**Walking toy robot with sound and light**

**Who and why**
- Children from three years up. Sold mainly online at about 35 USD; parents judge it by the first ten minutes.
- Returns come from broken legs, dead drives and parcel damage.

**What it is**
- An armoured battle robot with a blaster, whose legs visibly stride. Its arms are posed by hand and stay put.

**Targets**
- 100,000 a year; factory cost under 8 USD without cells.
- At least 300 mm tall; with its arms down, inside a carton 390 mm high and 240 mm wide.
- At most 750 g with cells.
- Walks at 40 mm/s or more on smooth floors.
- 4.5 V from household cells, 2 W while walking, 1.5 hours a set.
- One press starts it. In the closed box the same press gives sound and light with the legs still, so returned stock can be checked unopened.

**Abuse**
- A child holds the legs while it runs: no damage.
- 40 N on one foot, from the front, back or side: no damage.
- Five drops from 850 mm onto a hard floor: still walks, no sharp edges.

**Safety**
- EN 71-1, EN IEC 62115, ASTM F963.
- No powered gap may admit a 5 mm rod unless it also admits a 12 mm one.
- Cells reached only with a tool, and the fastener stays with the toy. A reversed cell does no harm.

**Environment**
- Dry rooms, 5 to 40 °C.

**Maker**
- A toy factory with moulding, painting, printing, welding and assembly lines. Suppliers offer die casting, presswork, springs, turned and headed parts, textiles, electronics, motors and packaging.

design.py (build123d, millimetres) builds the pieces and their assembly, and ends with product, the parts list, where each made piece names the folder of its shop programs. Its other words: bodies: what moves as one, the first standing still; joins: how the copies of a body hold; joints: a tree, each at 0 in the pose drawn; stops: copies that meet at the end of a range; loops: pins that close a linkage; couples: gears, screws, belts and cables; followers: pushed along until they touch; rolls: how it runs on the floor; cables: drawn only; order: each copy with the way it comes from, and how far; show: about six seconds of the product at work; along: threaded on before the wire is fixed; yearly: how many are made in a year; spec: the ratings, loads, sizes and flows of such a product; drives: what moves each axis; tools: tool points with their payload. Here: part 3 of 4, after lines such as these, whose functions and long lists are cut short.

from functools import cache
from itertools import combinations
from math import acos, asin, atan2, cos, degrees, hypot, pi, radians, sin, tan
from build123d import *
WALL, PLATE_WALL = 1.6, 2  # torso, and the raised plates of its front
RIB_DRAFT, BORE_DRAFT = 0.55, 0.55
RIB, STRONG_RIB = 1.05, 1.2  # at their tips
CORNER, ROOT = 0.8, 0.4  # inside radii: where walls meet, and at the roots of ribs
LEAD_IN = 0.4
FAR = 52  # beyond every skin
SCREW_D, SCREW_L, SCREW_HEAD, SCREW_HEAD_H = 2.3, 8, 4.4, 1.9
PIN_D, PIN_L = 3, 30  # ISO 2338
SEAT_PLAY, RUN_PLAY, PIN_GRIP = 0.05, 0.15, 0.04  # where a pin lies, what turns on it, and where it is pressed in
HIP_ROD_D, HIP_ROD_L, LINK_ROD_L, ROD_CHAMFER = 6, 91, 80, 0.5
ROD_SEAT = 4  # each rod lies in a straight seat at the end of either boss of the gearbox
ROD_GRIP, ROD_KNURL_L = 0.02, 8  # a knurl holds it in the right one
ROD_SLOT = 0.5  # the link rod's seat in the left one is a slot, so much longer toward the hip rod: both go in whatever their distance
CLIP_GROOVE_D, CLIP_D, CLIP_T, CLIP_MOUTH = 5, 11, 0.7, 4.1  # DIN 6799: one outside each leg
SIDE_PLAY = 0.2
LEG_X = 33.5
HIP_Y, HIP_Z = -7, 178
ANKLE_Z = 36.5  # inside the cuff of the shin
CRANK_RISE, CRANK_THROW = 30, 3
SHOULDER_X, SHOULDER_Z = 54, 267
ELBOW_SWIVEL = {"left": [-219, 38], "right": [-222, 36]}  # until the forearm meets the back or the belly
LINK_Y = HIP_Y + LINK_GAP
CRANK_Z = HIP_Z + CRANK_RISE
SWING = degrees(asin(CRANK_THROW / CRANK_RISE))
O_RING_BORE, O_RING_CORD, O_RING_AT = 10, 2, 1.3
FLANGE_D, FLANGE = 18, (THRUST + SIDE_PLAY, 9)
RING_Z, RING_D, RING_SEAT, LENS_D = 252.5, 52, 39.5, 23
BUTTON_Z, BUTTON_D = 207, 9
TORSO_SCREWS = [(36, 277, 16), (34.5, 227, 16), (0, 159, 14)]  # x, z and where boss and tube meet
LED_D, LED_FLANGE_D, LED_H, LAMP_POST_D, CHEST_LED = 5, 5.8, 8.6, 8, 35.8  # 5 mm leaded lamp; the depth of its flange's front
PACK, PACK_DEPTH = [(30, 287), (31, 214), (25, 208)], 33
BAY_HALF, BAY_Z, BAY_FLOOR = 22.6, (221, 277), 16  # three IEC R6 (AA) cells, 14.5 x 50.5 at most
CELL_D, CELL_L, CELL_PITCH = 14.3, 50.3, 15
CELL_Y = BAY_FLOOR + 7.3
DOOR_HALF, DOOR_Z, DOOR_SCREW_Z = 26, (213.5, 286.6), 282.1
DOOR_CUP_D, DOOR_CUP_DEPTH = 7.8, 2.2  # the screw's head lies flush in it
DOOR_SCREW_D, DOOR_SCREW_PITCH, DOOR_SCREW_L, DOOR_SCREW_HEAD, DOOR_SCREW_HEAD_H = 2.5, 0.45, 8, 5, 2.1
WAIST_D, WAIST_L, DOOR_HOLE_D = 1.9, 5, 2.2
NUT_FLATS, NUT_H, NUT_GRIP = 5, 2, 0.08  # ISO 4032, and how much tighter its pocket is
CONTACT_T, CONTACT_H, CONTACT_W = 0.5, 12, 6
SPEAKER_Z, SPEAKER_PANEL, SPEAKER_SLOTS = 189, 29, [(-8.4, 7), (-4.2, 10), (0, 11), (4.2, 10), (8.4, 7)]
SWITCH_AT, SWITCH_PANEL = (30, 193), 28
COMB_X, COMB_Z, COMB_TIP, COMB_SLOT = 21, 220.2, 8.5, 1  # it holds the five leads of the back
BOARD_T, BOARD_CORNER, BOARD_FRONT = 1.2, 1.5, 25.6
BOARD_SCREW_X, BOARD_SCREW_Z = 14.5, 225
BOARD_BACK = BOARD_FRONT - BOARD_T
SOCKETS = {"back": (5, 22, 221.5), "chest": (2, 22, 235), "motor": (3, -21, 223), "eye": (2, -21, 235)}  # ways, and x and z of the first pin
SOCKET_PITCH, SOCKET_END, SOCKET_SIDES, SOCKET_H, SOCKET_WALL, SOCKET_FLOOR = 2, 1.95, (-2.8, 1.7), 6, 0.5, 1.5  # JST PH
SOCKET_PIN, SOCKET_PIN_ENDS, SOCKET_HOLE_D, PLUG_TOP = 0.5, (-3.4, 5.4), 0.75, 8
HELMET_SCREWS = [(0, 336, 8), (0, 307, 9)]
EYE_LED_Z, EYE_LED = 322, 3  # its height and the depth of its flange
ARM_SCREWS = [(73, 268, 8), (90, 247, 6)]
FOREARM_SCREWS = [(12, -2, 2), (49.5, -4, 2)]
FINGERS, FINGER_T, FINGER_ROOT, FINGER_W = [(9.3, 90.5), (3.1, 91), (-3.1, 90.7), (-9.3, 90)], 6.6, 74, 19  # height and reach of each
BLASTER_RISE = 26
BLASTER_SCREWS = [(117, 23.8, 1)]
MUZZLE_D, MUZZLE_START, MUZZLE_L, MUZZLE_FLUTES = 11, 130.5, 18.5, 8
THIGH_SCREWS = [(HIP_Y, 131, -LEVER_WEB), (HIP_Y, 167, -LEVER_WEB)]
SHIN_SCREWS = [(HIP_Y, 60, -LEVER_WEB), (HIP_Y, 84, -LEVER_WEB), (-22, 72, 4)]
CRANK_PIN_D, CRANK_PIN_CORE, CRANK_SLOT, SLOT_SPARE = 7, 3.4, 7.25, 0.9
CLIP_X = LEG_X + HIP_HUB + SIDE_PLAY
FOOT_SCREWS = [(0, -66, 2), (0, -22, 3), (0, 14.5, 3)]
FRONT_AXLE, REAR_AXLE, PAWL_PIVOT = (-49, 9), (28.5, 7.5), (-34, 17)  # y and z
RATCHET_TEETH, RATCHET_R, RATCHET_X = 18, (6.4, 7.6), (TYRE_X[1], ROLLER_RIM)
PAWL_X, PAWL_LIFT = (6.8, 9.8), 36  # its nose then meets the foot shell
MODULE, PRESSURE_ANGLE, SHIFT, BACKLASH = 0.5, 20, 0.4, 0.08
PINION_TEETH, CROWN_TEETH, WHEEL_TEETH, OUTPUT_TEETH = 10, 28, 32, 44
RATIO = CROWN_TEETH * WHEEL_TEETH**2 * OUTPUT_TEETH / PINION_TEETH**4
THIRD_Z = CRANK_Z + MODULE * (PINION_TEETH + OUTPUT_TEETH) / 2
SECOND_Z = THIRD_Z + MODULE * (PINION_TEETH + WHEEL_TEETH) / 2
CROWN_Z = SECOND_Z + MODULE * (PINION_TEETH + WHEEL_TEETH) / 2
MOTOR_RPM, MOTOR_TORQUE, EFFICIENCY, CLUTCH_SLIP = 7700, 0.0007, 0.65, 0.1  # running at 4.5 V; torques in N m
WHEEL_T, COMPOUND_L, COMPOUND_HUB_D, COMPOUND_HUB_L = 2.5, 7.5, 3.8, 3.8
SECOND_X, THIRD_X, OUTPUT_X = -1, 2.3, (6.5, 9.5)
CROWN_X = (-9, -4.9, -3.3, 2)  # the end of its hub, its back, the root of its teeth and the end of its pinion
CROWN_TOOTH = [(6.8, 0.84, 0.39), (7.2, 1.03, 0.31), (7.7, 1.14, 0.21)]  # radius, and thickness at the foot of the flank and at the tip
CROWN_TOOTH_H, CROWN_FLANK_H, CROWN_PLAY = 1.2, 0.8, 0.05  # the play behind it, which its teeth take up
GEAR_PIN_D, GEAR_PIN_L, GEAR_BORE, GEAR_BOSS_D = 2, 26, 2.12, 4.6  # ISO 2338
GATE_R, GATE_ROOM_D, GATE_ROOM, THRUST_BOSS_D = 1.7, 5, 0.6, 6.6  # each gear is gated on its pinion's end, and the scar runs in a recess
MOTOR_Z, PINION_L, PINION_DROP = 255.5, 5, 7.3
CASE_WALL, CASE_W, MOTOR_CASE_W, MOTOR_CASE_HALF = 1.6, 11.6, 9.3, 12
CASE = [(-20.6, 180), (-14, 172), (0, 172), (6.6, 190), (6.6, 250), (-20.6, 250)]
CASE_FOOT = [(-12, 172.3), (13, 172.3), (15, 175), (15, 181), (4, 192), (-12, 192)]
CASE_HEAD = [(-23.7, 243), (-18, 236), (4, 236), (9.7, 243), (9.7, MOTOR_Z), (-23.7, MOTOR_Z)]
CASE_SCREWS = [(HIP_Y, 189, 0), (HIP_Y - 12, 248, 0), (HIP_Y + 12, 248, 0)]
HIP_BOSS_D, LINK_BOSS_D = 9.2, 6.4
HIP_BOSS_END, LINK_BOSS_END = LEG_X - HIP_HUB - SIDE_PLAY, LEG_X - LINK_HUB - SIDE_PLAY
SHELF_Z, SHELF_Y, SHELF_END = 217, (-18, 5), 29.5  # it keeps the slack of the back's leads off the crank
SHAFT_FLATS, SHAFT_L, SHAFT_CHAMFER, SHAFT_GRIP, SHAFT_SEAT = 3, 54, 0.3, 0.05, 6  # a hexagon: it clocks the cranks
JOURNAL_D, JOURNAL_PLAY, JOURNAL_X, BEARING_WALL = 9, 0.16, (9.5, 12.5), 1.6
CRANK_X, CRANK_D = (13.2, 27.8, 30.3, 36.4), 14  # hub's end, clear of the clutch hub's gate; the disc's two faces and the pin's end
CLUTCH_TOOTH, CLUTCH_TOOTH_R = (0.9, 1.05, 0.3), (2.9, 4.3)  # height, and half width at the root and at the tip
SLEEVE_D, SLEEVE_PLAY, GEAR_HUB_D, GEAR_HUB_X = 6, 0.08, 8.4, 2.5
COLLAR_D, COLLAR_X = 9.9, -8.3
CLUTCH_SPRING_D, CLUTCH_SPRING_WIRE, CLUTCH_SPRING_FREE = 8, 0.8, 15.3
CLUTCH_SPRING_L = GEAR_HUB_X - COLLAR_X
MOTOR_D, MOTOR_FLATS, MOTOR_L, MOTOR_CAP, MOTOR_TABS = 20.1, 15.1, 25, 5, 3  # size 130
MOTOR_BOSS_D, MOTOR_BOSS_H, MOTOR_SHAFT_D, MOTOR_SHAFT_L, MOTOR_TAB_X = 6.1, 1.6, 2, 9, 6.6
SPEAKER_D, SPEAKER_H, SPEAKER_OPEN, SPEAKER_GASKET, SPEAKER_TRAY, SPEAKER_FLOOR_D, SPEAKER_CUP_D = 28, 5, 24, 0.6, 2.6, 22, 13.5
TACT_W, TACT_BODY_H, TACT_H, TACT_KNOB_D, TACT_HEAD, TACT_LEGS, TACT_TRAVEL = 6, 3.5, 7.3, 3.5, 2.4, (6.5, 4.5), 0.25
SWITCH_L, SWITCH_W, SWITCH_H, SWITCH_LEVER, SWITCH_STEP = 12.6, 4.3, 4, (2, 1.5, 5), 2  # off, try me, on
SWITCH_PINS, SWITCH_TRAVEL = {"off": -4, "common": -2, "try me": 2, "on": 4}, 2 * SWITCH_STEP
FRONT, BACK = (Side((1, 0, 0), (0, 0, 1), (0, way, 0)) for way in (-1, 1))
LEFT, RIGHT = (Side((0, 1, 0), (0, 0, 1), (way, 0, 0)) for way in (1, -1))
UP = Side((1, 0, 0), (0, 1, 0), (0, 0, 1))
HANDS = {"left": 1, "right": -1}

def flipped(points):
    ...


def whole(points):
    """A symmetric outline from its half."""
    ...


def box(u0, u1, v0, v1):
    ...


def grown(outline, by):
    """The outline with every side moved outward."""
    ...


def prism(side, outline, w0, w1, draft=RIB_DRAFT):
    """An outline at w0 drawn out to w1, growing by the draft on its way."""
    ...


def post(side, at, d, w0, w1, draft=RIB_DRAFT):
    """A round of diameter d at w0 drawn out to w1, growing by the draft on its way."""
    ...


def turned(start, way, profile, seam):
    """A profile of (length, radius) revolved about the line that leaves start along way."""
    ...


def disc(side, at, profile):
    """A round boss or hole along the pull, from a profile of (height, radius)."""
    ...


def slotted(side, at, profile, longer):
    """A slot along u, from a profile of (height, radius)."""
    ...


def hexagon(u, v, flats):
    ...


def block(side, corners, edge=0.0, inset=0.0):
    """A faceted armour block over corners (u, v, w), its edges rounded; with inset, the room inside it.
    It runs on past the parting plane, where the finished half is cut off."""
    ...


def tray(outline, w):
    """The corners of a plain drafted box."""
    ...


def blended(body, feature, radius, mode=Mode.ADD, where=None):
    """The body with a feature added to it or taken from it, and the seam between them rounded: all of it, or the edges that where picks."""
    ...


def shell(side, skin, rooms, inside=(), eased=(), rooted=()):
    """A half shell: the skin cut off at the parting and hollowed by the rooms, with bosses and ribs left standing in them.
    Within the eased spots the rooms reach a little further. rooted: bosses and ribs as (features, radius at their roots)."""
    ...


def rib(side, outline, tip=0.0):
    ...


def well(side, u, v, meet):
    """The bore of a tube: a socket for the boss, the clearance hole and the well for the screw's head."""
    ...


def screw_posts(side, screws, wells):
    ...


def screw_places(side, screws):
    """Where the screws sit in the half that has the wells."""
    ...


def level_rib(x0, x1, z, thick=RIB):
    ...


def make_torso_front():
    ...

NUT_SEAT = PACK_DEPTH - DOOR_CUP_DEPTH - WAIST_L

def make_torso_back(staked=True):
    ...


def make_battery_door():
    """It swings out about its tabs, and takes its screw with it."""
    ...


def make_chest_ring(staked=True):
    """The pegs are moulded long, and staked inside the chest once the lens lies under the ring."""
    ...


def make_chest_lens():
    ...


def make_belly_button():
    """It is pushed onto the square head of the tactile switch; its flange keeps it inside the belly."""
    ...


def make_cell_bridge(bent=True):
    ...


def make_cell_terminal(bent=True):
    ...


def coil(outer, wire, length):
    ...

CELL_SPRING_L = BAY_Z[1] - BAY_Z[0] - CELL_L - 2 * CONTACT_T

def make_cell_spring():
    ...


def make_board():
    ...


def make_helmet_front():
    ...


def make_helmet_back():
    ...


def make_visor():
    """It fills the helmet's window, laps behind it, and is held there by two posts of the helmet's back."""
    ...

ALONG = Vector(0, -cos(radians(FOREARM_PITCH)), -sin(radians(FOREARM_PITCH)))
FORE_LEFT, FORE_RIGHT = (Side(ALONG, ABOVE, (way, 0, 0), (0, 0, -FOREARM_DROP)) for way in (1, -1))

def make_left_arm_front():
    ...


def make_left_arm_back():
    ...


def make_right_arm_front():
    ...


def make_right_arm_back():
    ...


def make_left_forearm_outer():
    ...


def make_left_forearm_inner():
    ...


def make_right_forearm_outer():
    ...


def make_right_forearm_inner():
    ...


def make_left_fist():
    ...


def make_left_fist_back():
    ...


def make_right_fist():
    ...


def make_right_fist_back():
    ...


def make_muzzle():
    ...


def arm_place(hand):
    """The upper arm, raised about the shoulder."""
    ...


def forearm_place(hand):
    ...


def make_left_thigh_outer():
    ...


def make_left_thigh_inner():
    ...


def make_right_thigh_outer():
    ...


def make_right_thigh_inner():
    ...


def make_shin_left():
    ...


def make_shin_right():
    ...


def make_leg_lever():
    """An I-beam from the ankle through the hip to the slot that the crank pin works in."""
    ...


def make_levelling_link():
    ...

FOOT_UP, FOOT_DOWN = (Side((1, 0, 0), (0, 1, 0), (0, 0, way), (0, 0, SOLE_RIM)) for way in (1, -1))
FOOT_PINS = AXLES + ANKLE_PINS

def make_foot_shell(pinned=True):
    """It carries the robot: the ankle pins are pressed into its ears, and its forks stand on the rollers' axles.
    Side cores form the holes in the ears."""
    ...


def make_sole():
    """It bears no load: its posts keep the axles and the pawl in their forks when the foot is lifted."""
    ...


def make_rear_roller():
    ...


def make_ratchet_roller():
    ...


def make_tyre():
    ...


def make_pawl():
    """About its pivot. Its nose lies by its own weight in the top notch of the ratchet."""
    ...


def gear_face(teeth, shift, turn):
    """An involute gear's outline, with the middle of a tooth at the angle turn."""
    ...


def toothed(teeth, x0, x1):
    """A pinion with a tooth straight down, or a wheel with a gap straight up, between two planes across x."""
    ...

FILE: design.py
def make_motor_pinion():
    with BuildPart() as pinion:
        extrude(gear_face(PINION_TEETH, SHIFT, 180), PINION_L, dir=(0, 0, 1))
        add(disc(UP, (0, 0), [(-1, MOTOR_SHAFT_D / 2 - 0.015), (PINION_L - 0.3, MOTOR_SHAFT_D / 2 - 0.015),
            (PINION_L + 0.1, MOTOR_SHAFT_D / 2 + 0.38)]), mode=Mode.SUBTRACT)
    return pinion.part


def make_crown_gear():
    """Its flanks follow what the motor's pinion sweeps out; its long hub keeps it square on its pin."""
    start, back, root, end = CROWN_X
    tip = root + CROWN_TOOTH_H
    sections = [Wire.make_polygon([(x, y, r) for y, x in whole([(low / 2, root - 0.1), (low / 2, tip - CROWN_FLANK_H), (high / 2, tip)])])
        for r, low, high in CROWN_TOOTH]
    tooth = Solid.make_loft(sections, ruled=True)
    with BuildPart() as crown:
        add([post(LEFT, (0, 0), 2 * CROWN_TOOTH[-1][0] + 0.4, back, root, 0), toothed(PINION_TEETH, root - 0.1, end)])
        add(post(LEFT, (0, 0), GEAR_BOSS_D, start, back))
        add([tooth.rotate(Axis.X, 360 * (k + 0.5) / CROWN_TEETH) for k in range(CROWN_TEETH)])
        add(post(LEFT, (0, 0), GEAR_BORE, start - 1, end + 1, 0), mode=Mode.SUBTRACT)
    return crown.part


def make_compound_gear():
    with BuildPart() as gear:
        add([toothed(WHEEL_TEETH, 0, WHEEL_T), toothed(PINION_TEETH, WHEEL_T, COMPOUND_L), post(LEFT, (0, 0), COMPOUND_HUB_D, -COMPOUND_HUB_L, 0)])
        add(post(LEFT, (0, 0), GEAR_BORE, -COMPOUND_HUB_L, COMPOUND_L, 0), mode=Mode.SUBTRACT)
    return gear.part


def clutch_teeth(play=0.0):
    """Four ridges with flanks of 40 degrees on the clutch hub: they lift the output gear off when the legs are held."""
    (high, root, tip), (inner, outer), x = CLUTCH_TOOTH, CLUTCH_TOOTH_R, JOURNAL_X[0]
    ridge = prism(UP, [(x, -root), (x - high, -tip), (x - high, tip), (x, root)], inner - play, outer + play, 0)
    return [ridge.rotate(Axis.X, turn) for turn in range(0, 360, 90)]


def shaft_seat(x0, x1):
    """The hexagon hole that grips the crankshaft, with a lead-in at x0."""
    outline, way = hexagon(0, 0, SHAFT_FLATS - SHAFT_GRIP), 1 if x1 > x0 else -1
    return [prism(LEFT, outline, x0, x1, 0), prism(LEFT, outline, x0 + way * LEAD_IN, x0 - way * 0.01, 15)]


def make_clutch_hub():
    """Its flange is the left journal; the output gear turns and slides on its sleeve, which ends on the spring's collar."""
    face, end = JOURNAL_X
    with BuildPart() as piece:
        add([post(LEFT, (0, 0), JOURNAL_D, face, end, 0), post(LEFT, (0, 0), SLEEVE_D, face, COLLAR_X, -BORE_DRAFT), *clutch_teeth()])
        add([*shaft_seat(end, end - SHAFT_SEAT), post(LEFT, (0, 0), SHAFT_FLATS + 0.55, end - SHAFT_SEAT, COLLAR_X - 1)], mode=Mode.SUBTRACT)
    return piece.part


def make_spring_collar():
    """The right journal. Pressed onto the crankshaft, it holds the clutch spring down before the gearbox is closed."""
    face, end = JOURNAL_X
    with BuildPart() as collar:
        add(disc(LEFT, (0, 0), [(-end, JOURNAL_D / 2 - LEAD_IN), (LEAD_IN - end, JOURNAL_D / 2), (-face, JOURNAL_D / 2), (-face, COLLAR_D / 2),
            (COLLAR_X, COLLAR_D / 2)]))
        add(shaft_seat(COLLAR_X, -end - 1), mode=Mode.SUBTRACT)
    return collar.part


def make_output_gear():
    back, face = OUTPUT_X
    with BuildPart() as gear:
        add([toothed(OUTPUT_TEETH, back, face), post(LEFT, (0, 0), GEAR_HUB_D, GEAR_HUB_X, back)])
        add([post(LEFT, (0, 0), SLEEVE_D + SLEEVE_PLAY, face, GEAR_HUB_X, 0), *clutch_teeth(0.2)], mode=Mode.SUBTRACT)
    return gear.part


def make_clutch_spring():
    return coil(CLUTCH_SPRING_D, CLUTCH_SPRING_WIRE, CLUTCH_SPRING_L)


def make_crank():
    """Drawn on the left, its pin straight up. Its hub has the taper of its bearing, and is pressed onto the shaft as far as it goes."""
    (start, back, face, end), floor, radius = CRANK_X, SHAFT_L / 2, CRANK_PIN_D / 2
    with BuildPart() as crank:
        add([post(LEFT, (0, 0), JOURNAL_D, start, back, BORE_DRAFT), post(LEFT, (0, 0), CRANK_D, back, face, 0)])
        chamfer(crank.edges().group_by(Axis.X)[0], LEAD_IN)
        add(disc(LEFT, (0, CRANK_THROW), [(face, radius + 0.02), (end - LEAD_IN, radius - 0.04), (end, radius - LEAD_IN)]))
        add([*shaft_seat(floor - SHAFT_SEAT, floor), post(LEFT, (0, 0), SHAFT_FLATS + 1.6, floor - SHAFT_SEAT, start - 1)], mode=Mode.SUBTRACT)
        add(post(LEFT, (0, CRANK_THROW), CRANK_PIN_CORE, face - 1, end + 1), mode=Mode.SUBTRACT)
    return crank.part


def make_crankshaft():
    corner, end = SHAFT_FLATS / 2 / cos(pi / 6), SHAFT_L / 2
    point = [(end - 2 * SHAFT_CHAMFER, corner + 0.1), (end, corner + 0.1 - 2 * SHAFT_CHAMFER)]
    with BuildPart() as shaft:
        add(prism(LEFT, hexagon(0, 0, SHAFT_FLATS), -end, end, 0))
        add(disc(LEFT, (0, 0), [*flipped(point)[::-1], *point]), mode=Mode.INTERSECT)
    return shaft.part


def rod(length, d):
    with BuildPart() as bar:
        with BuildSketch(Plane.YZ):
            Circle(d / 2)
        extrude(amount=length / 2, both=True)
        chamfer(bar.edges().filter_by(GeomType.CIRCLE), ROD_CHAMFER)
    return bar.part


CLIP_GROOVES = [sorted((way * CLIP_X, way * (CLIP_X + CLIP_T + 0.05))) for way in (1, -1)]


def make_hip_rod():
    with BuildPart() as bar:
        add(rod(HIP_ROD_L, HIP_ROD_D))
        add([post(LEFT, (0, 0), HIP_ROD_D + 1, *ends, 0).cut(post(LEFT, (0, 0), CLIP_GROOVE_D, *ends, 0)) for ends in CLIP_GROOVES], mode=Mode.SUBTRACT)
    return bar.part


def make_link_rod():
    return rod(LINK_ROD_L, PIN_D)


def gearbox_half(side):
    """The left half has the screw wells; the rods are pressed into the right one. Bosses round the gears' pins set their end play."""
    wells, floor = side is LEFT, CASE_W - CASE_WALL
    gears = [(CROWN_Z, CROWN_X[0] - CROWN_PLAY, CROWN_X[-1] + SIDE_PLAY),
        *((z, x - COMPOUND_HUB_L - SIDE_PLAY, x + COMPOUND_L + SIDE_PLAY) for z, x in ((SECOND_Z, SECOND_X), (THIRD_Z, THIRD_X)))]
    gears = [((HIP_Y, z), end if wells else -start) for z, start, end in gears]
    hips = [((HIP_Y, HIP_Z), HIP_ROD_D, HIP_BOSS_D, HIP_BOSS_END), ((LINK_Y, HIP_Z), PIN_D, LINK_BOSS_D, LINK_BOSS_END)]
    bearing_end, motor_top, crank = CRANK_X[1] - 0.3, MOTOR_Z + MOTOR_L, (HIP_Y, CRANK_Z)
    pin, pin_end, draft = GEAR_PIN_D / 2, GEAR_PIN_L / 2 + 0.1, tan(radians(BORE_DRAFT))
    journal = (JOURNAL_D + JOURNAL_PLAY) / 2
    mouth = journal + (bearing_end - LEAD_IN - JOURNAL_X[1]) * draft
    ties = [rib(side, box(y + way * 1.6, y + way * 5, z - 2, z + 2)) for (y, z, _), way in zip(CASE_SCREWS[1:], (-1, 1))]
    pin_bosses = [post(side, at, THRUST_BOSS_D if wells else GEAR_BOSS_D, face, FAR) for at, face in gears if face < floor - 0.1]
    cases = [tray(outline, CASE_W) for outline in (CASE, CASE_FOOT, CASE_HEAD)]
    brace = [(HIP_Y + way * half, CRANK_Z + hand * thick / 2, w) for way in (1, -1) for hand in (1, -1)
        for half, thick, w in ((MOTOR_CASE_HALF, CASE_WALL, floor), (mouth + 1, STRONG_RIB, bearing_end - 1))]
    with BuildPart() as skin:
        add([block(side, corners, CASE_WALL + CORNER) for corners in cases])
        add(block(side, tray(box(HIP_Y - MOTOR_CASE_HALF, HIP_Y + MOTOR_CASE_HALF, MOTOR_Z - 3, motor_top + 2), MOTOR_CASE_W), 1))
        add([post(side, at, GEAR_BOSS_D, pin_end + STRONG_RIB, floor) for at, _ in gears])
        add(block(side, tray(box(0.2 - BOARD_BACK, CASE[0][0] + 1, BUTTON_Z - 3, BUTTON_Z + 3), 1.5)))  # backs the board under the button
        bearing = post(side, crank, 2 * (mouth + BEARING_WALL) - 0.4, bearing_end, floor)
        shelves = [prism(side, level_rib(*SHELF_Y, SHELF_Z), SHELF_END, floor)] if wells else []
        for feature in [*(post(side, at, d, end, floor) for at, _, d, end in hips), bearing, *shelves]:
            add(blended(skin.part, feature, ROOT), mode=Mode.REPLACE)
        ConvexPolyhedron([side(*c) for c in brace])
    motor_room = prism(side, box(HIP_Y - MOTOR_D / 2 - 0.06, HIP_Y + MOTOR_D / 2 + 0.06, MOTOR_Z, motor_top), MOTOR_FLATS / 2 + 0.1, -1)
    motor_room = motor_room.fillet(CORNER, [edge for edge in motor_room.edges() if edge.center().Z > MOTOR_Z + 1 and edge.center().dot(side.w) > 0])
    rooms = [*(block(side, corners, CASE_WALL + CORNER, CASE_WALL) for corners in cases), motor_room]
    with BuildPart() as case:
        add(shell(side, skin.part, rooms, [*screw_posts(side, CASE_SCREWS[1:], wells), *ties],
            rooted=[([*screw_posts(side, CASE_SCREWS[:1], wells), *pin_bosses], CORNER)]))
        add(turned((0, HIP_Y, MOTOR_Z), UP.w, [(-3, MOTOR_BOSS_D / 2 + 0.05), (1, MOTOR_BOSS_D / 2 + 0.05)], -side.w), mode=Mode.SUBTRACT)
        add(prism(side, box(HIP_Y - 8.3, HIP_Y + 8.3, motor_top - 1, motor_top + 3), 3.3, -1), mode=Mode.SUBTRACT)
        for at, face in gears:
            if wells:
                add(post(side, at, GATE_ROOM_D, face + GATE_ROOM, face - 0.1), mode=Mode.SUBTRACT)
                face += GATE_ROOM
            wide = pin + (pin_end - face - LEAD_IN) * draft
            add(disc(side, at, [(face - 0.1, wide + LEAD_IN + 0.1), (face + LEAD_IN, wide), (pin_end, pin)]), mode=Mode.SUBTRACT)
        for at, d, _, end in hips:
            seat, land = (d + (SEAT_PLAY if wells else -ROD_GRIP)) / 2, end - LEAD_IN - ROD_SEAT
            wide = seat + (land - floor) * draft
            profile = [(floor - 0.2, wide + LEAD_IN + 0.2), (floor + LEAD_IN, wide), (land, seat), (end - LEAD_IN, seat), (end + 0.1, seat + LEAD_IN + 0.1)]
            add(slotted(side, at, profile, ROD_SLOT) if wells and d == PIN_D else disc(side, at, profile), mode=Mode.SUBTRACT)
        add(disc(side, crank, [(floor - 0.1, journal + 0.3), (floor + LEAD_IN, journal), (JOURNAL_X[1], journal), (bearing_end - LEAD_IN, mouth),
            (bearing_end + 0.1, mouth + 0.3)]), mode=Mode.SUBTRACT)
        if wells:
            add([well(side, *screw) for screw in CASE_SCREWS], mode=Mode.SUBTRACT)
    return case.part


def make_gearbox_left():
    return gearbox_half(LEFT)


def make_gearbox_right():
    return gearbox_half(RIGHT)


# ---- Bought parts, to their outside sizes
STANDING = Align.CENTER, Align.CENTER, Align.MIN
HANGING = Align.CENTER, Align.CENTER, Align.MAX


def pan_head_screw(shank, head, high):
    """A shank of (height, radius) under a pan head with a cross recess."""
    with BuildPart() as screw:
        add(disc(UP, (0, 0), [*shank, (0, head / 2), (1.1, head / 2), (high, head / 2 - 0.75)]))
        with Locations((0, 0, high)):
            Box(2.4, 0.6, 2, mode=Mode.SUBTRACT)
            Box(0.6, 2.4, 2, mode=Mode.SUBTRACT)
    return screw.part


def make_screw():
    return pan_head_screw([(-SCREW_L, 0.25), (1.85 - SCREW_L, SCREW_D / 2), (0, SCREW_D / 2)], SCREW_HEAD, SCREW_HEAD_H)


def make_door_screw():
    radius, waist = DOOR_SCREW_D / 2, WAIST_D / 2
    shank = [(-DOOR_SCREW_L, waist), (0.3 - DOOR_SCREW_L, radius), (-WAIST_L, radius), (-WAIST_L, waist), (0, waist)]
    return pan_head_screw(shank, DOOR_SCREW_HEAD, DOOR_SCREW_HEAD_H)


def make_door_nut():
    with BuildPart() as nut:
        with BuildSketch():
            RegularPolygon(NUT_FLATS / 2, 6, major_radius=False)
            Circle(DOOR_SCREW_D / 2, mode=Mode.SUBTRACT)
        extrude(amount=NUT_H)
    return nut.part


def make_clip():
    """Its mouth opens toward -y."""
    with BuildPart() as clip:
        with BuildSketch():
            Circle(CLIP_D / 2)
            Circle(CLIP_GROOVE_D / 2, mode=Mode.SUBTRACT)
            Polygon(whole([(CLIP_MOUTH / 2 + 0.8, -CLIP_D / 2), (CLIP_MOUTH / 2, -CLIP_GROOVE_D / 2), (CLIP_MOUTH / 2, 0)]), align=None, mode=Mode.SUBTRACT)
        extrude(amount=CLIP_T)
    return clip.part


def socket_outline(ways):
    return box(-SOCKET_END, (ways - 1) * SOCKET_PITCH + SOCKET_END, *SOCKET_SIDES)


def socket_key(ways):
    """The gap in the socket's wall that takes the plug's rib."""
    return box(0.5, (ways - 1) * SOCKET_PITCH - 0.5, SOCKET_SIDES[1] - 1, SOCKET_SIDES[1])


def socket_pins(ways):
    return [prism(UP, level_rib(k * SOCKET_PITCH - SOCKET_PIN / 2, k * SOCKET_PITCH + SOCKET_PIN / 2, 0, SOCKET_PIN), *SOCKET_PIN_ENDS, 0)
        for k in range(ways)]


def make_socket(ways):
    with BuildPart() as socket:
        add(prism(UP, socket_outline(ways), 0, SOCKET_H, 0))
        add([prism(UP, outline, SOCKET_FLOOR, SOCKET_H, 0) for outline in (grown(socket_outline(ways), -SOCKET_WALL), socket_key(ways))],
            mode=Mode.SUBTRACT)
        add(socket_pins(ways))
    return socket.part


def make_plug(ways):
    with BuildPart() as plug:
        add(prism(UP, socket_outline(ways), SOCKET_H, PLUG_TOP, 0))
        add([prism(UP, outline, SOCKET_FLOOR, SOCKET_H, 0) for outline in (grown(socket_outline(ways), 0.02 - SOCKET_WALL), socket_key(ways))])
        add(socket_pins(ways), mode=Mode.SUBTRACT)
    return plug.part


def make_pin(d, length):
    with BuildPart() as pin:
        Cylinder(d / 2, length, align=STANDING)
        chamfer(pin.edges().filter_by(GeomType.CIRCLE), d / 10)
    return pin.part


def make_o_ring():
    with BuildPart() as ring:
        Torus((O_RING_BORE + O_RING_CORD) / 2, O_RING_CORD / 2)
    return ring.part


def make_cell():
    radius = CELL_D / 2
    with BuildPart() as cell:
        add(disc(UP, (0, 0), [(0, radius - 0.4), (0.5, radius), (CELL_L - 1.7, radius), (CELL_L - 1.2, radius - 0.4), (CELL_L - 1.2, 2.55),
            (CELL_L, 2.55)]))
    return cell.part


def make_led():
    with BuildPart() as led:
        Cylinder(LED_D / 2, LED_H, align=STANDING)
        fillet(led.edges().group_by(Axis.Z)[-1], LED_D / 2 - 0.15)
        Cylinder(LED_FLANGE_D / 2, 1, align=STANDING)
        with Locations((1.25, 0), (-1.25, 0)):
            Box(0.5, 0.5, 4, align=HANGING)
    return led.part


def make_motor():
    with BuildPart() as motor:
        for less, length in ((0, MOTOR_L - MOTOR_CAP), (1, MOTOR_L)):
            with BuildSketch():
                Circle((MOTOR_D - less) / 2)
                Rectangle(MOTOR_D + 1, MOTOR_FLATS - less, mode=Mode.INTERSECT)
            extrude(amount=-length)
        Cylinder(MOTOR_BOSS_D / 2, MOTOR_BOSS_H, align=STANDING)
        Cylinder(MOTOR_SHAFT_D / 2 + 0.02, 2 * MOTOR_BOSS_H + 2, mode=Mode.SUBTRACT)
        with Locations((0, 0, -MOTOR_L)):
            Cylinder(MOTOR_BOSS_D / 2, MOTOR_TABS / 2, align=HANGING)
            with Locations((MOTOR_TAB_X, 0), (-MOTOR_TAB_X, 0)):
                Box(0.4, 2, MOTOR_TABS, align=HANGING)
    return motor.part


def make_motor_shaft():
    with BuildPart() as shaft:
        add(disc(UP, (0, 0), [(-MOTOR_BOSS_H - 0.9, MOTOR_SHAFT_D / 2), (MOTOR_SHAFT_L - 0.2, MOTOR_SHAFT_D / 2),
            (MOTOR_SHAFT_L, MOTOR_SHAFT_D / 2 - 0.2)]))
    return shaft.part


SPEAKER_TAG_R = (SPEAKER_FLOOR_D + SPEAKER_CUP_D) / 4


def make_speaker():
    rim, floor, cup = SPEAKER_D / 2, SPEAKER_FLOOR_D / 2, SPEAKER_CUP_D / 2
    with BuildPart() as speaker:
        add(disc(UP, (0, 0), [(-SPEAKER_H, cup), (-SPEAKER_TRAY - 0.5, cup), (-SPEAKER_TRAY - 0.5, floor + 0.4), (-SPEAKER_GASKET - 0.5, floor + 0.7),
            (-SPEAKER_GASKET - 0.5, rim), (0, rim)]))
        add(disc(UP, (0, 0), [(-2, cup * 0.7), (-SPEAKER_GASKET, floor), (-SPEAKER_GASKET, SPEAKER_OPEN / 2), (1, SPEAKER_OPEN / 2)]),
            mode=Mode.SUBTRACT)
        with Locations((0, -SPEAKER_TAG_R, -SPEAKER_TRAY - 0.5)):
            Box(5, 3.6, 0.8, align=HANGING)
    return speaker.part


def make_tact_switch():
    with BuildPart() as body:
        Box(TACT_W, TACT_W, TACT_BODY_H, align=STANDING)
        with Locations((0, 0, TACT_BODY_H)):
            Cylinder(TACT_KNOB_D / 2 + 0.1, 2.6, mode=Mode.SUBTRACT)
        with Locations((0, 0, 1.3)), GridLocations(*TACT_LEGS, 2, 2):
            Box(0.6, 0.7, 4.8, align=HANGING)
    return body.part


def make_tact_plunger():
    with BuildPart() as plunger:
        with Locations((0, 0, TACT_BODY_H - 0.8)):
            Cylinder(TACT_KNOB_D / 2, 1.6, align=STANDING)
            Box(TACT_HEAD, TACT_HEAD, TACT_H - TACT_BODY_H + 0.8, align=STANDING)
    return plunger.part


def make_slide_switch():
    with BuildPart() as body:
        Box(SWITCH_L, SWITCH_W, SWITCH_H, align=STANDING)
        with Locations((0, 0, SWITCH_H)):
            Box(SWITCH_LEVER[0] + SWITCH_TRAVEL + 0.2, SWITCH_LEVER[1] + 0.2, 2, mode=Mode.SUBTRACT)
        with Locations(*((x, 0) for x in SWITCH_PINS.values())):
            Box(0.6, 0.4, 3.2, align=HANGING)
    return body.part


def make_slide_lever():
    with BuildPart() as lever:
        with Locations((-SWITCH_TRAVEL / 2, 0, SWITCH_H - 0.95)):
            Box(*SWITCH_LEVER[:2], SWITCH_LEVER[2] + 0.95, align=STANDING)
    return lever.part


# ---- Places
def leg_place(hand):
    return Pos(HANDS[hand] * LEG_X, 0, 0)


def on_pin(hand, at):
    return leg_place(hand) * Pos(0, *at)


def on_shaft(x, z):
    return Pos(x, HIP_Y, z)


def cell_place(k):
    """The middle cell has its plus end up, the outer ones down."""
    if k == 0:
        return Pos(0, CELL_Y, BAY_Z[1] - CONTACT_T - CELL_L)
    return Pos(k * CELL_PITCH, CELL_Y, BAY_Z[0] + CONTACT_T + CELL_L) * Rot(X=180)


def socket_place(name):
    """On the board's back, its row of pins upright."""
    _, x, z = SOCKETS[name]
    return Location(Plane((x, -BOARD_BACK, z), (0, 0, 1), (0, 1, 0)))


def contact_place(x, high):
    return Pos(x, BAY_FLOOR, BAY_Z[high]) * Rot(Y=180 * high)


MOTOR_PLACE = Location(Plane((0, HIP_Y, MOTOR_Z), (0, 1, 0), (0, 0, -1)))
SEAT_PLACE = FRONT.facing(0, RING_Z, RING_SEAT)
TACT_PLACE = FRONT.facing(0, BUTTON_Z, BOARD_FRONT)
SWITCH_PLACE = BACK.facing(*SWITCH_AT, SWITCH_PANEL - WALL - SWITCH_H)
SPEAKER_PLACE = BACK.facing(0, SPEAKER_Z, SPEAKER_PANEL - WALL - 1)
CHEST_LED_PLACE, EYE_LED_PLACE = FRONT.facing(0, RING_Z, CHEST_LED - 1), FRONT.facing(0, EYE_LED_Z, EYE_LED)
MUZZLE_PLACE = forearm_place("right") * Location(Plane(FORE_LEFT(MUZZLE_START, BLASTER_RISE), (1, 0, 0), ALONG))
PLUS_PLACE, MINUS_PLACE = contact_place(CELL_PITCH, False), contact_place(-CELL_PITCH, True)
SCREWS = {
    "torso": screw_places(BACK, whole(TORSO_SCREWS)),
    "board": [BACK.facing(x, BOARD_SCREW_Z, -BOARD_BACK) for x in (BOARD_SCREW_X, -BOARD_SCREW_X)],
    "helmet": screw_places(BACK, HELMET_SCREWS),
    "gearbox": screw_places(LEFT, CASE_SCREWS),
    "blaster": [forearm_place("right") * place for place in screw_places(FORE_LEFT, BLASTER_SCREWS)],
}
for hand, way in HANDS.items():
    SCREWS[f"{hand} arm"] = [arm_place(hand) * place for place in screw_places(BACK, [(way * x, *rest) for x, *rest in ARM_SCREWS])]
    SCREWS[f"{hand} forearm"] = [forearm_place(hand) * place for place in screw_places(FORE_RIGHT if way > 0 else FORE_LEFT, FOREARM_SCREWS)]
    SCREWS[f"{hand} thigh"] = [leg_place(hand) * place for place in screw_places(RIGHT if way > 0 else LEFT, THIGH_SCREWS)]
    SCREWS[f"{hand} shin"] = [leg_place(hand) * place for place in screw_places(RIGHT, SHIN_SCREWS)]
    SCREWS[f"{hand} foot"] = [leg_place(hand) * place for place in screw_places(FOOT_DOWN, FOOT_SCREWS)]

if __name__ == "__main__":
    screw, axle, gear_pin = make_screw(), make_pin(PIN_D, PIN_L), make_pin(GEAR_PIN_D, GEAR_PIN_L)
    o_ring, led, cell = make_o_ring(), make_led(), make_cell()
    bridge, terminal, cell_spring, compound = make_cell_bridge(), make_cell_terminal(), make_cell_spring(), make_compound_gear()
    shin_left, shin_right, lever, link = make_shin_left(), make_shin_right(), make_leg_lever(), make_levelling_link()
    foot, sole = make_foot_shell(), make_sole()
    ratchet, tyre, roller, pawl = make_ratchet_roller(), make_tyre(), make_rear_roller(), make_pawl()
    crank, clip, lamp_socket, lamp_plug = make_crank(), make_clip(), make_socket(2), make_plug(2)
    assembly = Compound(children=[
        Location() * make_torso_front(),  # Torso front-1
        Location() * make_torso_back(),  # Torso back-1
        Location() * make_battery_door(),  # Battery door-1
        BACK.facing(0, DOOR_SCREW_Z, PACK_DEPTH - DOOR_CUP_DEPTH) * make_door_screw(),  # Door screw-1
        BACK.facing(0, DOOR_SCREW_Z, NUT_SEAT - NUT_H) * make_door_nut(),  # Door nut-1
        SEAT_PLACE * make_chest_ring(),  # Chest ring-1
        SEAT_PLACE * make_chest_lens(),  # Chest lens-1
        TACT_PLACE * make_belly_button(),  # Belly button-1
        FRONT.facing(0, BUTTON_Z, BOARD_BACK) * make_board(),  # Board-1
        socket_place("back") * make_socket(5),  # Socket 5-way-1
        socket_place("motor") * make_socket(3),  # Socket 3-way-1
        *[socket_place(lamp) * lamp_socket for lamp in ("chest", "eye")],  # Socket 2-way
        socket_place("back") * make_plug(5),  # Plug 5-way-1
        socket_place("motor") * make_plug(3),  # Plug 3-way-1
        *[socket_place(lamp) * lamp_plug for lamp in ("chest", "eye")],  # Plug 2-way
        TACT_PLACE * make_tact_switch(),  # Tactile switch-1
        TACT_PLACE * make_tact_plunger(),  # Tactile switch plunger-1
        SWITCH_PLACE * make_slide_switch(),  # Slide switch-1
        SWITCH_PLACE * make_slide_lever(),  # Slide switch lever-1
        SPEAKER_PLACE * make_speaker(),  # Speaker-1
        *[place * led for place in (CHEST_LED_PLACE, EYE_LED_PLACE)],  # LED
        *[cell_place(k) * cell for k in (1, 0, -1)],  # Cell
        *[place * terminal for place in (PLUS_PLACE, MINUS_PLACE)],  # Cell terminal
        *[contact_place(k * CELL_PITCH / 2, k > 0) * bridge for k in (1, -1)],  # Cell bridge
        *[Pos(k * CELL_PITCH, CELL_Y, BAY_Z[1] - CONTACT_T - CELL_SPRING_L if k else BAY_Z[0] + CONTACT_T) * cell_spring for k in (1, 0, -1)],  # Cell spring
        Location() * make_helmet_front(),  # Helmet front-1
        Location() * make_helmet_back(),  # Helmet back-1
        Location() * make_visor(),  # Visor-1
        arm_place("left") * make_left_arm_front(),  # Left arm front-1
        arm_place("left") * make_left_arm_back(),  # Left arm back-1
        arm_place("right") * make_right_arm_front(),  # Right arm front-1
        arm_place("right") * make_right_arm_back(),  # Right arm back-1
        forearm_place("left") * make_left_forearm_outer(),  # Left forearm outer-1
        forearm_place("left") * make_left_forearm_inner(),  # Left forearm inner-1
        forearm_place("right") * make_right_forearm_outer(),  # Right forearm outer-1
        forearm_place("right") * make_right_forearm_inner(),  # Right forearm inner-1
        forearm_place("left") * make_left_fist(),  # Left fist-1

        forearm_place("left") * make_left_fist_back(),  # Left fist back-1
        forearm_place("right") * make_right_fist(),  # Right fist-1
        forearm_place("right") * make_right_fist_back(),  # Right fist back-1
        MUZZLE_PLACE * make_muzzle(),  # Muzzle-1
        *[LEFT.facing(0, SHOULDER_Z, way * (SHOULDER_X - O_RING_AT)) * o_ring for way in HANDS.values()],  # Friction ring
        *[forearm_place(hand) * Pos(0, 0, O_RING_AT) * o_ring for hand in HANDS],  # Friction ring
        Location() * make_gearbox_left(),  # Gearbox left-1
        Location() * make_gearbox_right(),  # Gearbox right-1
        MOTOR_PLACE * make_motor(),  # Motor-1
        MOTOR_PLACE * make_motor_shaft(),  # Motor shaft-1
        on_shaft(0, MOTOR_Z - PINION_DROP) * make_motor_pinion(),  # Motor pinion-1
        on_shaft(0, CROWN_Z) * make_crown_gear(),  # Crown gear-1
        *[on_shaft(x, z) * compound for x, z in ((SECOND_X, SECOND_Z), (THIRD_X, THIRD_Z))],  # Compound gear
        *[LEFT.facing(HIP_Y, z, -GEAR_PIN_L / 2) * gear_pin for z in (CROWN_Z, SECOND_Z, THIRD_Z)],  # Gear pin
        on_shaft(0, CRANK_Z) * make_output_gear(),  # Output gear-1
        on_shaft(0, CRANK_Z) * make_clutch_hub(),  # Clutch hub-1
        LEFT.facing(HIP_Y, CRANK_Z, COLLAR_X) * make_clutch_spring(),  # Clutch spring-1
        on_shaft(0, CRANK_Z) * make_spring_collar(),  # Spring collar-1
        on_shaft(0, CRANK_Z) * make_crankshaft(),  # Crankshaft-1
        *[on_shaft(0, CRANK_Z) * Rot(Y=turn) * crank for turn in (0, 180)],  # Crank
        Pos(0, HIP_Y, HIP_Z) * make_hip_rod(),  # Hip rod-1
        *[LEFT.facing(HIP_Y, HIP_Z, start + 0.025) * clip for start, _ in CLIP_GROOVES],  # Hip clip
        Pos(0, LINK_Y, HIP_Z) * make_link_rod(),  # Link rod-1
        leg_place("left") * make_left_thigh_outer(),  # Left thigh outer-1
        leg_place("left") * make_left_thigh_inner(),  # Left thigh inner-1
        leg_place("right") * make_right_thigh_outer(),  # Right thigh outer-1
        leg_place("right") * make_right_thigh_inner(),  # Right thigh inner-1
        *[leg_place(hand) * shin_left for hand in HANDS],  # Shin left half
        *[leg_place(hand) * shin_right for hand in HANDS],  # Shin right half
        *[leg_place(hand) * lever for hand in HANDS],  # Leg lever
        *[leg_place(hand) * link for hand in HANDS],  # Levelling link
        *[leg_place(hand) * foot for hand in HANDS],  # Foot shell
        *[leg_place(hand) * sole for hand in HANDS],  # Sole
        *[on_pin(hand, FRONT_AXLE) * ratchet for hand in HANDS],  # Ratchet roller
        *[on_pin(hand, FRONT_AXLE) * tyre for hand in HANDS],  # Tyre
        *[on_pin(hand, REAR_AXLE) * roller for hand in HANDS],  # Rear roller
        *[on_pin(hand, PAWL_PIVOT) * pawl for hand in HANDS],  # Pawl
        *[leg_place(hand) * LEFT.facing(*at, -PIN_L / 2) * axle for hand in HANDS for at in FOOT_PINS],  # Axle pin
        *[place * screw for places in SCREWS.values() for place in places],  # Screw
    ])


# ---- Product
BLUE, SILVER, NATURAL = "#0f62f0 plastic", "#c9cacf paint", "white plastic"
POM = "acetal (POM)"
X, Y, Z = Vector(1, 0, 0), Vector(0, 1, 0), Vector(0, 0, 1)
LOST_THROW = 0.3  # in the play of slot, journal and hip
STRIDE = 4 * (HIP_Z - ANKLE_Z) * (CRANK_THROW - LOST_THROW) / CRANK_RISE - 2 * pi * FRONT_AXLE[1] / RATCHET_TEETH  # a turn of the crank


def made(material, finish, *names):
    return {name: {"folder": name.lower().replace(" ", "_"), "material": material, "finish": finish} for name in names}


def screws(*groups):
    owners = [group for group, places in SCREWS.items() for _ in places]
    return [f"Screw-{k}" for k, owner in enumerate(owners, 1) if owner in groups]


def put(copies, way=None, travel=40):
    step = {"put": [copies] if isinstance(copies, str) else copies}
    return step if way is None else {**step, "from": way, "travel": travel}


def group(name, *steps):
    return {"group": name, "steps": list(steps)}


def hinge(name, on, at, axis=X, moves=None, **more):
    return {"name": name, "type": "hinge", "on": on, "moves": moves or name, "at": Vector(at), "axis": axis, **more}


def wire(colour, *points):
    """A 28 AWG lead through points of the torso."""
    points = [Vector(p) for p in points]
    ways = [(b - a).normalized() for a, b in zip(points[:1] + points, points[1:] + points[-1:])]
    return {"d": 0.9, "finish": f"{colour} plastic", "through": [["torso", p, way] for p, way in zip(points, ways)]}


def spot(place, *at):
    return (place * Pos(*at)).position


def tag(place):
    """The eye of a terminal's bent tag."""
    return spot(place, 0, -WALL - CONTACT_T, 3)


def plugged(name, k):
    """The last of a lead, straight into way k of its plug."""
    return [spot(socket_place(name), k * SOCKET_PITCH, 0, PLUG_TOP + rise) for rise in (4, 0)]


def harness(k):
    """A lead of the back: up through the comb, in a loop that lets the back be lifted 50 mm, and into way k of its plug."""
    y = COMB_TIP + 1.3 + k
    loop = [(COMB_X, y, COMB_Z - 3), (COMB_X, y, COMB_Z + 2), (19 + 1.2 * k, 9, 232), (19 + 1.2 * k, 7, 251), (19 + 1.2 * k, 2, 256),
        (19 + 1.2 * k, -3, 251), (19 + 1.2 * k, -5, 228 + 2 * k)]
    return [*loop, *plugged("back", k)]


def switch_pin(name):
    return spot(SWITCH_PLACE, SWITCH_PINS[name], 0, -3)


def arm_parts(hand):
    """Bodies, joins, joints, stops and assembly of one arm."""
    name, way, n = hand.capitalize(), HANDS[hand], 1 if hand == "left" else 2
    front, back, outer, inner, fist, knuckles = (f"{name} {piece}-1"
        for piece in ("arm front", "arm back", "forearm outer", "forearm inner", "fist", "fist back"))
    shoulder_ring, elbow_ring = f"Friction ring-{n}", f"Friction ring-{n + 2}"
    muzzle, closing = (["Muzzle-1"], screws("right forearm", "blaster")) if hand == "right" else ([], screws("left forearm"))
    upper, fore = Plane(arm_place(hand)), Plane(forearm_place(hand))
    inward, swivel = fore.x_dir * -way, ELBOW_SWIVEL[hand]
    return {
        "bodies": {f"{hand} arm": [front, back, shoulder_ring, *screws(f"{hand} arm")],
            f"{hand} forearm": [outer, inner, fist, knuckles, elbow_ring, *muzzle, *closing]},
        "joins": [[fist, knuckles, "glue"]],
        "joints": [
            hinge(f"{hand} shoulder", "torso", (way * SHOULDER_X, 0, SHOULDER_Z), -X, f"{hand} arm", holds_by=[shoulder_ring, "Torso front-1"]),
            hinge(f"{hand} elbow", f"{hand} arm", fore.origin, fore.z_dir * -way, f"{hand} forearm", range=swivel, holds_by=[elbow_ring, front]),
        ],
        "stops": [{"joint": f"{hand} elbow", "at": at, "between": meeting}
            for at, meeting in zip(swivel, ([outer, "Torso back-1"], [inner, "Torso front-1"]))],
        "order": [
            group(f"{hand} fist", put(knuckles), put(fist, inward)),
            group(f"{hand} forearm", put(outer), put(f"@{hand} fist", inward), *(put(copy, inward) for copy in muzzle), put(inner, inward),
                put(closing, inward), {"put": [elbow_ring], "in_place": "opened"}),
            group(f"{hand} arm", put(front), {"put": [f"@{hand} forearm"], "path": [upper.y_dir * FLANGE_D, X * way * 70]}, put(back, upper.y_dir),
                put(screws(f"{hand} arm"), upper.y_dir), {"put": [shoulder_ring], "in_place": "opened"}),
        ],
    }


def leg_parts(hand):
    """Bodies, joins, joints, loops and assembly of one leg."""
    name, way, n = hand.capitalize(), HANDS[hand], 1 if hand == "left" else 2
    lever, link, foot, sole, ratchet, tyre, roller, pawl, shin_left, shin_right = (f"{piece}-{n}"
        for piece in ("Leg lever", "Levelling link", "Foot shell", "Sole", "Ratchet roller", "Tyre", "Rear roller", "Pawl", "Shin left half",
        "Shin right half"))
    outer, inner = f"{name} thigh outer-1", f"{name} thigh inner-1"
    pins = [f"Axle pin-{len(FOOT_PINS) * (n - 1) + k + 1}" for k in range(len(FOOT_PINS))]
    front_axle, rear_axle, ankle_pin, link_pin = pins
    thigh, shin = screws(f"{hand} thigh"), screws(f"{hand} shin")
    x, swing = way * LEG_X, [-SWING, SWING]
    return {
        "bodies": {f"{hand} foot": [foot, sole, *pins, *screws(f"{hand} foot")], f"{hand} front roller": [ratchet, tyre], f"{hand} rear roller": [roller],
            f"{hand} pawl": [pawl], f"{hand} leg": [lever, outer, inner, shin_left, shin_right, *thigh, *shin], f"{hand} link": [link]},
        "joins": [[tyre, ratchet, "press"], [ankle_pin, foot, "press"], [link_pin, foot, "press"]],
        "stops": [{"joint": f"{hand} hip", "at": at, "between": [lever, half]} for at, half in zip(swing, ("Torso back-1", "Torso front-1"))],
        "joints": [
            hinge(f"{hand} hip", "torso", (x, HIP_Y, HIP_Z), moves=f"{hand} leg", range=swing),
            hinge(f"{hand} link", "torso", (x, LINK_Y, HIP_Z), range=swing),
            hinge(f"{hand} ankle", f"{hand} leg", (x, HIP_Y, ANKLE_Z), moves=f"{hand} foot", range=swing),
            *(hinge(f"{hand} {body}", f"{hand} foot", (x, *at)) for body, at in (("front roller", FRONT_AXLE), ("rear roller", REAR_AXLE))),
            hinge(f"{hand} pawl", f"{hand} foot", (x, *PAWL_PIVOT), -X, range=[-1, PAWL_LIFT]),
        ],
        "loops": [
            {"between": [f"{hand} leg", "crank"], "type": "slot", "at": [x, HIP_Y, CRANK_Z + way * CRANK_THROW], "axis": X, "along": Z},
            {"between": [f"{hand} foot", f"{hand} link"], "at": [x, LINK_Y, ANKLE_Z], "axis": X},
        ],
        "followers": [{"joint": f"{hand} pawl", "between": [pawl, ratchet], "toward": -1}],
        "order": [
            group(f"{hand} front roller", put(ratchet), put(front_axle, X), put(tyre, -X)),
            group(f"{hand} rear roller", put(roller), put(rear_axle, X)),
            group(f"{hand} foot", put(foot), put(pawl, -Z), put(f"@{hand} front roller", -Z), put(f"@{hand} rear roller", -Z), put(sole, -Z),
                put(screws(f"{hand} foot"), -Z)),
            group(f"{hand} leg", put(f"@{hand} foot"), put(lever, Z), put(ankle_pin, X), put(link, Z), put(link_pin, X), put(outer, X * way),
                put(inner, X * -way), put(thigh, X * -way), put(shin_left, X), put(shin_right, -X), put(shin, -X)),
        ],
    }


LIMBS = [parts(hand) for parts in (arm_parts, leg_parts) for hand in HANDS]
GEAR_TRAIN = [  # body, height of its shaft, its pinion, the wheel that this turns, and their ratio
    ("third gear", THIRD_Z, "Compound gear-2", "Output gear-1", -OUTPUT_TEETH / PINION_TEETH),
    ("second gear", SECOND_Z, "Compound gear-1", "Compound gear-2", -WHEEL_TEETH / PINION_TEETH),
    ("crown gear", CROWN_Z, "Crown gear-1", "Compound gear-1", -WHEEL_TEETH / PINION_TEETH),
    ("rotor", MOTOR_Z, "Motor pinion-1", "Crown gear-1", CROWN_TEETH / PINION_TEETH),
]
ON_CRANKSHAFT = ["Crank-1", "Crank-2", "Clutch hub-1", "Spring collar-1"]
CONTACTS = ["Cell terminal-1", "Cell terminal-2", "Cell bridge-1", "Cell bridge-2"]
SPRUNG_CONTACTS = {"Cell spring-1": "Cell bridge-1", "Cell spring-2": "Cell bridge-2", "Cell spring-3": "Cell terminal-2"}
MOTOR = "small brushed DC motor 130, 6 V, 12500 rpm, knurled shaft"
TACT = "tactile switch 6 x 6 x 7.3, through-hole, square head, 1.6 N"
SWITCH = "toy slide switch 1P3T, 1 A at 6 V DC, 12.6 x 4.3, 2 mm a step, lever 5"
SOCKET_COPIES = {"back": "5-way-1", "motor": "3-way-1", "chest": "2-way-1", "eye": "2-way-2"}


def of_limbs(key):
    return [entry for limb in LIMBS for entry in limb.get(key, [])]


product = {
    "name": "Battle-Mech walking toy robot with light and sound",
    "yearly": 100000,
    "pieces": {
        **made("ABS", BLUE, "Torso front", "Torso back", "Battery door", "Helmet front", "Helmet back", "Shin left half", "Shin right half",
            "Foot shell", "Sole"),
        **made("ABS", BLUE, *(f"{hand} {piece}" for hand in ("Left", "Right")
            for piece in ("arm front", "arm back", "forearm outer", "forearm inner"))),
        **made("ABS", SILVER, "Chest ring", *(f"{hand} {piece}" for hand in ("Left", "Right")
            for piece in ("fist", "fist back", "thigh outer", "thigh inner"))),
        **made("ABS", "#f5402c plastic", "Belly button", "Muzzle"),
        **made("PC", "#b3101c plastic", "Chest lens"),
        **made("PC", "#4a0c1a plastic", "Visor"),
        **made("ABS", NATURAL, "Gearbox left", "Gearbox right"),
        **made("ABS", BLUE, "Leg lever", "Levelling link"),
        **made(POM, NATURAL, "Motor pinion", "Crown gear", "Compound gear", "Output gear", "Clutch hub", "Spring collar", "Crank",
            "Ratchet roller", "Rear roller", "Pawl"),
        **made("TPE", "black rubber", "Tyre"),
        **made("cold-heading steel C10C", "nickel", "Crankshaft"),
        **made("steel C45", "nickel", "Hip rod", "Link rod"),
        **made("steel DC01", "nickel", "Cell terminal", "Cell bridge"),
        **made("spring steel", "nickel", "Clutch spring", "Cell spring"),
        **made("FR4", "green", "Board"),
        "Motor": {"bought": MOTOR, "material": "steel", "finish": "zinc steel", "grams": 16.6},
        "Motor shaft": {"bought": MOTOR, "material": "steel", "finish": "steel", "grams": 0.27},
        "Tactile switch": {"bought": TACT, "material": "pa6", "finish": "black plastic", "grams": 0.25},
        "Tactile switch plunger": {"bought": TACT, "material": "pom", "finish": "grey plastic", "grams": 0.05},
        "Slide switch": {"bought": SWITCH, "material": "zinc steel", "finish": "zinc steel", "grams": 0.5},
        "Slide switch lever": {"bought": SWITCH, "material": "pom", "finish": "black plastic", "grams": 0.04},
        "Speaker": {"bought": "mylar-cone toy speaker, 28 mm, 32 ohm, 0.5 W", "material": "zinc steel", "finish": "zinc steel", "grams": 5.5},
        "LED": {"bought": "LED 5", "finish": "red plastic"},
        "Cell": {"bought": "CELL AA", "grams": 23},
        "Friction ring": {"bought": f"ORING {O_RING_BORE}x{O_RING_CORD}"},
        "Gear pin": {"bought": f"ISO2338 {GEAR_PIN_D}x{GEAR_PIN_L}"},
        "Axle pin": {"bought": f"ISO2338 {PIN_D}x{PIN_L}"},
        "Screw": {"bought": f"TAPPING {SCREW_D}x{SCREW_L}"},
        "Door screw": {"bought": "captive pan head screw M2.5 x 8, waisted shank 1.9 x 5", "material": "steel", "finish": "zinc steel", "grams": 0.45,
            "threads": [{"male": True, "d": DOOR_SCREW_D, "pitch": DOOR_SCREW_PITCH, "from": [0, 0, -WAIST_L], "to": [0, 0, -DOOR_SCREW_L]}]},
        "Door nut": {"bought": f"ISO4032 M{DOOR_SCREW_D}"},
        "Hip clip": {"bought": f"DIN6799 {CLIP_GROOVE_D}"},
        **{f"{piece} {ways}-way": {"bought": f"JST PH 2.0 {sold_as}, {ways} ways, keyed, 2 A", "material": "pa6", "finish": NATURAL, "grams": round(0.06 * ways, 2)}
            for piece, sold_as in (("Socket", "upright board socket"), ("Plug", "plug with crimp contacts")) for ways in (2, 3, 5)},
    },
    "bodies": {
        "torso": ["Torso front-1", "Torso back-1"],
        # The output gear turns with the cranks until the clutch slips: it then lifts 0.9 against its spring and runs on
        "crank": ["Crankshaft-1", *ON_CRANKSHAFT, "Output gear-1", "Clutch spring-1"],
        **{body: [pinion] for body, _, pinion, *_ in GEAR_TRAIN[:-1]},
        "rotor": ["Motor shaft-1", "Motor pinion-1"],
        "button": ["Belly button-1", "Tactile switch plunger-1"],
        "switch": ["Slide switch lever-1"],
        **{body: copies for limb in LIMBS for body, copies in limb["bodies"].items()},
    },
    "joins": [
        ["Motor pinion-1", "Motor shaft-1", "press"],
        *([copy, "Crankshaft-1", "press"] for copy in ON_CRANKSHAFT),
        *([rod, "Gearbox right-1", "press"] for rod in ("Hip rod-1", "Link rod-1")),
        ["Door nut-1", "Torso back-1", "press"],
        ["Door nut-1", "Torso back-1", "stake"],
        *([f"Socket {copy}", "Board-1", "solder"] for copy in SOCKET_COPIES.values()),
        *([f"Plug {copy}", f"Socket {copy}", "press"] for copy in SOCKET_COPIES.values()),
        ["Chest ring-1", "Torso front-1", "stake"],
        ["LED-1", "Torso front-1", "glue"],
        ["LED-2", "Helmet back-1", "glue"],
        ["Speaker-1", "Torso back-1", "glue"],
        ["Slide switch-1", "Torso back-1", "glue"],
        ["Tactile switch-1", "Board-1", "solder"],
        ["Belly button-1", "Tactile switch plunger-1", "press"],
        *([contact, "Torso back-1", "stake"] for contact in CONTACTS),
        *([spring, contact, "solder"] for spring, contact in SPRUNG_CONTACTS.items()),
        *of_limbs("joins"),
    ],
    "joints": [
        hinge("crank", "torso", (0, HIP_Y, CRANK_Z)),
        *(hinge(body, "torso", (0, HIP_Y, z), Z if body == "rotor" else X) for body, z, *_ in GEAR_TRAIN),
        {"name": "button", "type": "slide", "on": "torso", "moves": "button", "at": spot(TACT_PLACE, 0, 0, TACT_BODY_H), "axis": Y,
            "range": [0, TACT_TRAVEL]},
        {"name": "switch", "type": "slide", "on": "torso", "moves": "switch", "at": spot(SWITCH_PLACE, 0, 0, SWITCH_H), "axis": X,
            "range": [0, SWITCH_TRAVEL]},
        *of_limbs("joints"),
    ],
    "stops": of_limbs("stops"),
    "loops": of_limbs("loops"),
    "followers": of_limbs("followers"),
    "couples": [{"follows": body, "drive": drive, "ratio": ratio, "between": [pinion, wheel]}
        for (body, _, pinion, wheel, ratio), drive in zip(GEAR_TRAIN, ["crank", *(stage[0] for stage in GEAR_TRAIN)])],
    # Through 126 : 1 the cranks give 0.057 N m at 61 rpm: one double step, 48 mm, a second. The clutch sets the peak.
    "drives": [{"joint": "crank", "by": ["Motor-1", "Motor shaft-1"], "rated": MOTOR_TORQUE * RATIO * EFFICIENCY, "peak": CLUTCH_SLIP,
        "speed": 6 * MOTOR_RPM / RATIO}],
    "tools": [{"on": "Muzzle-1", "at": spot(MUZZLE_PLACE, 0, 0, MUZZLE_L), "payload_kg": 0},
        {"on": "Left fist-1", "at": spot(forearm_place("left"), *FORE_LEFT(FINGERS[1][1], 0)), "payload_kg": 0}],
    "rolls": {"along": -Y, "wheels": [[f"{hand} {body}", f"{piece}-{n}"] for n, hand in enumerate(HANDS, 1)
        for body, piece in (("front roller", "Tyre"), ("rear roller", "Rear roller"))]},
    # Three AA cells give 4.5 V to the 1 A slide switch: off, try me, on. "On" feeds the motor's rail, 0.4 A running and 0.9 A as it starts,
    # through the resettable 0.75 A fuse F1 and Q3, which blocks reversed cells; that rail feeds the rail of sound and light through D2:
    # 0.2 A, which U1 holds to 0.04 A while the motor runs.
    # "Try me" feeds only the rail of sound and light, through F2 and D3, so the legs stand still in the box. "Off" stops everything.
    # Back, 5-way plug: on (red), try me (orange), minus (black), and the speaker (white) on transistor Q2.
    # Motor, 3-way plug: transistor Q1, red and black leads. Chest and visor LEDs, 2-way plugs: an output of U1 each, with a resistor,
    # yellow and green leads. The belly button's switch is on the board, at U1's trigger.
    "cables": [
        wire("red", tag(PLUS_PLACE), (15.5, 11.5, 221), (17, 12.5, 214), (23, 16, 204), (27, 15, 196), switch_pin("common")),
        *(wire(colour, switch_pin(pin), (SWITCH_AT[0] + SWITCH_PINS[pin] - 1, 14 - 2 * k, 193), (25 + k, 10 + k, 198), (22, 9.8 + k, 209), *harness(k))
            for k, (colour, pin) in enumerate((("red", "on"), ("orange", "try me")))),
        wire("black", tag(MINUS_PLACE), (-15, 11.5, 266), (-13, 11.5, 240), (-6, 11.5, 216), (8, 11.5, 211), (18, 11.8, 211.5), *harness(2)),
        *(wire("white", spot(SPEAKER_PLACE, 1.3 - 2.6 * k, -SPEAKER_TAG_R, -SPEAKER_TRAY - 1.3), (5 - 2 * k, 16 + k, 201 + 2 * k),
            (17 - k, 13.5 + k, 207 + 2 * k), *harness(3 + k)) for k in (0, 1)),
        *(wire(colour, spot(CHEST_LED_PLACE, 1.25 - 2.5 * k, 0, -4), (6, -26, 250 + 2 * k), (16, -22, 247 + 2 * k), (22, -12 + k, 243 + k), *plugged("chest", k))
            for k, colour in enumerate(("green", "yellow"))),
        *(wire(colour, spot(MOTOR_PLACE, way * MOTOR_TAB_X, 0, -MOTOR_L - MOTOR_TABS), (-10, HIP_Y + way * MOTOR_TAB_X, 284), (-16, -8 + 4 * k, 274),
            (-16, -8 + 3 * k, 240), (-19, -8 + 2 * k, 225 + 3 * k), *plugged("motor", 2 * k)) for k, (colour, way) in enumerate((("red", -1), ("black", 1)))),
        *(wire(colour, spot(EYE_LED_PLACE, way * 1.25, 0, -3.5), (way * 5, 0.5, EYE_LED_Z), (way * 9, 0.5, 318), (way * 7, 1, 303),
            (-2 + 3 * k, 3 + 2 * k, 291), (-7, 3 + 2 * k, 284), (-14, 3 + 2 * k, 281), (-21, -3 + 2 * k, 255), (-21, -7 + k, 240 + k), *plugged("eye", k))
            for k, (colour, way) in enumerate((("green", -1), ("yellow", 1)))),
    ],
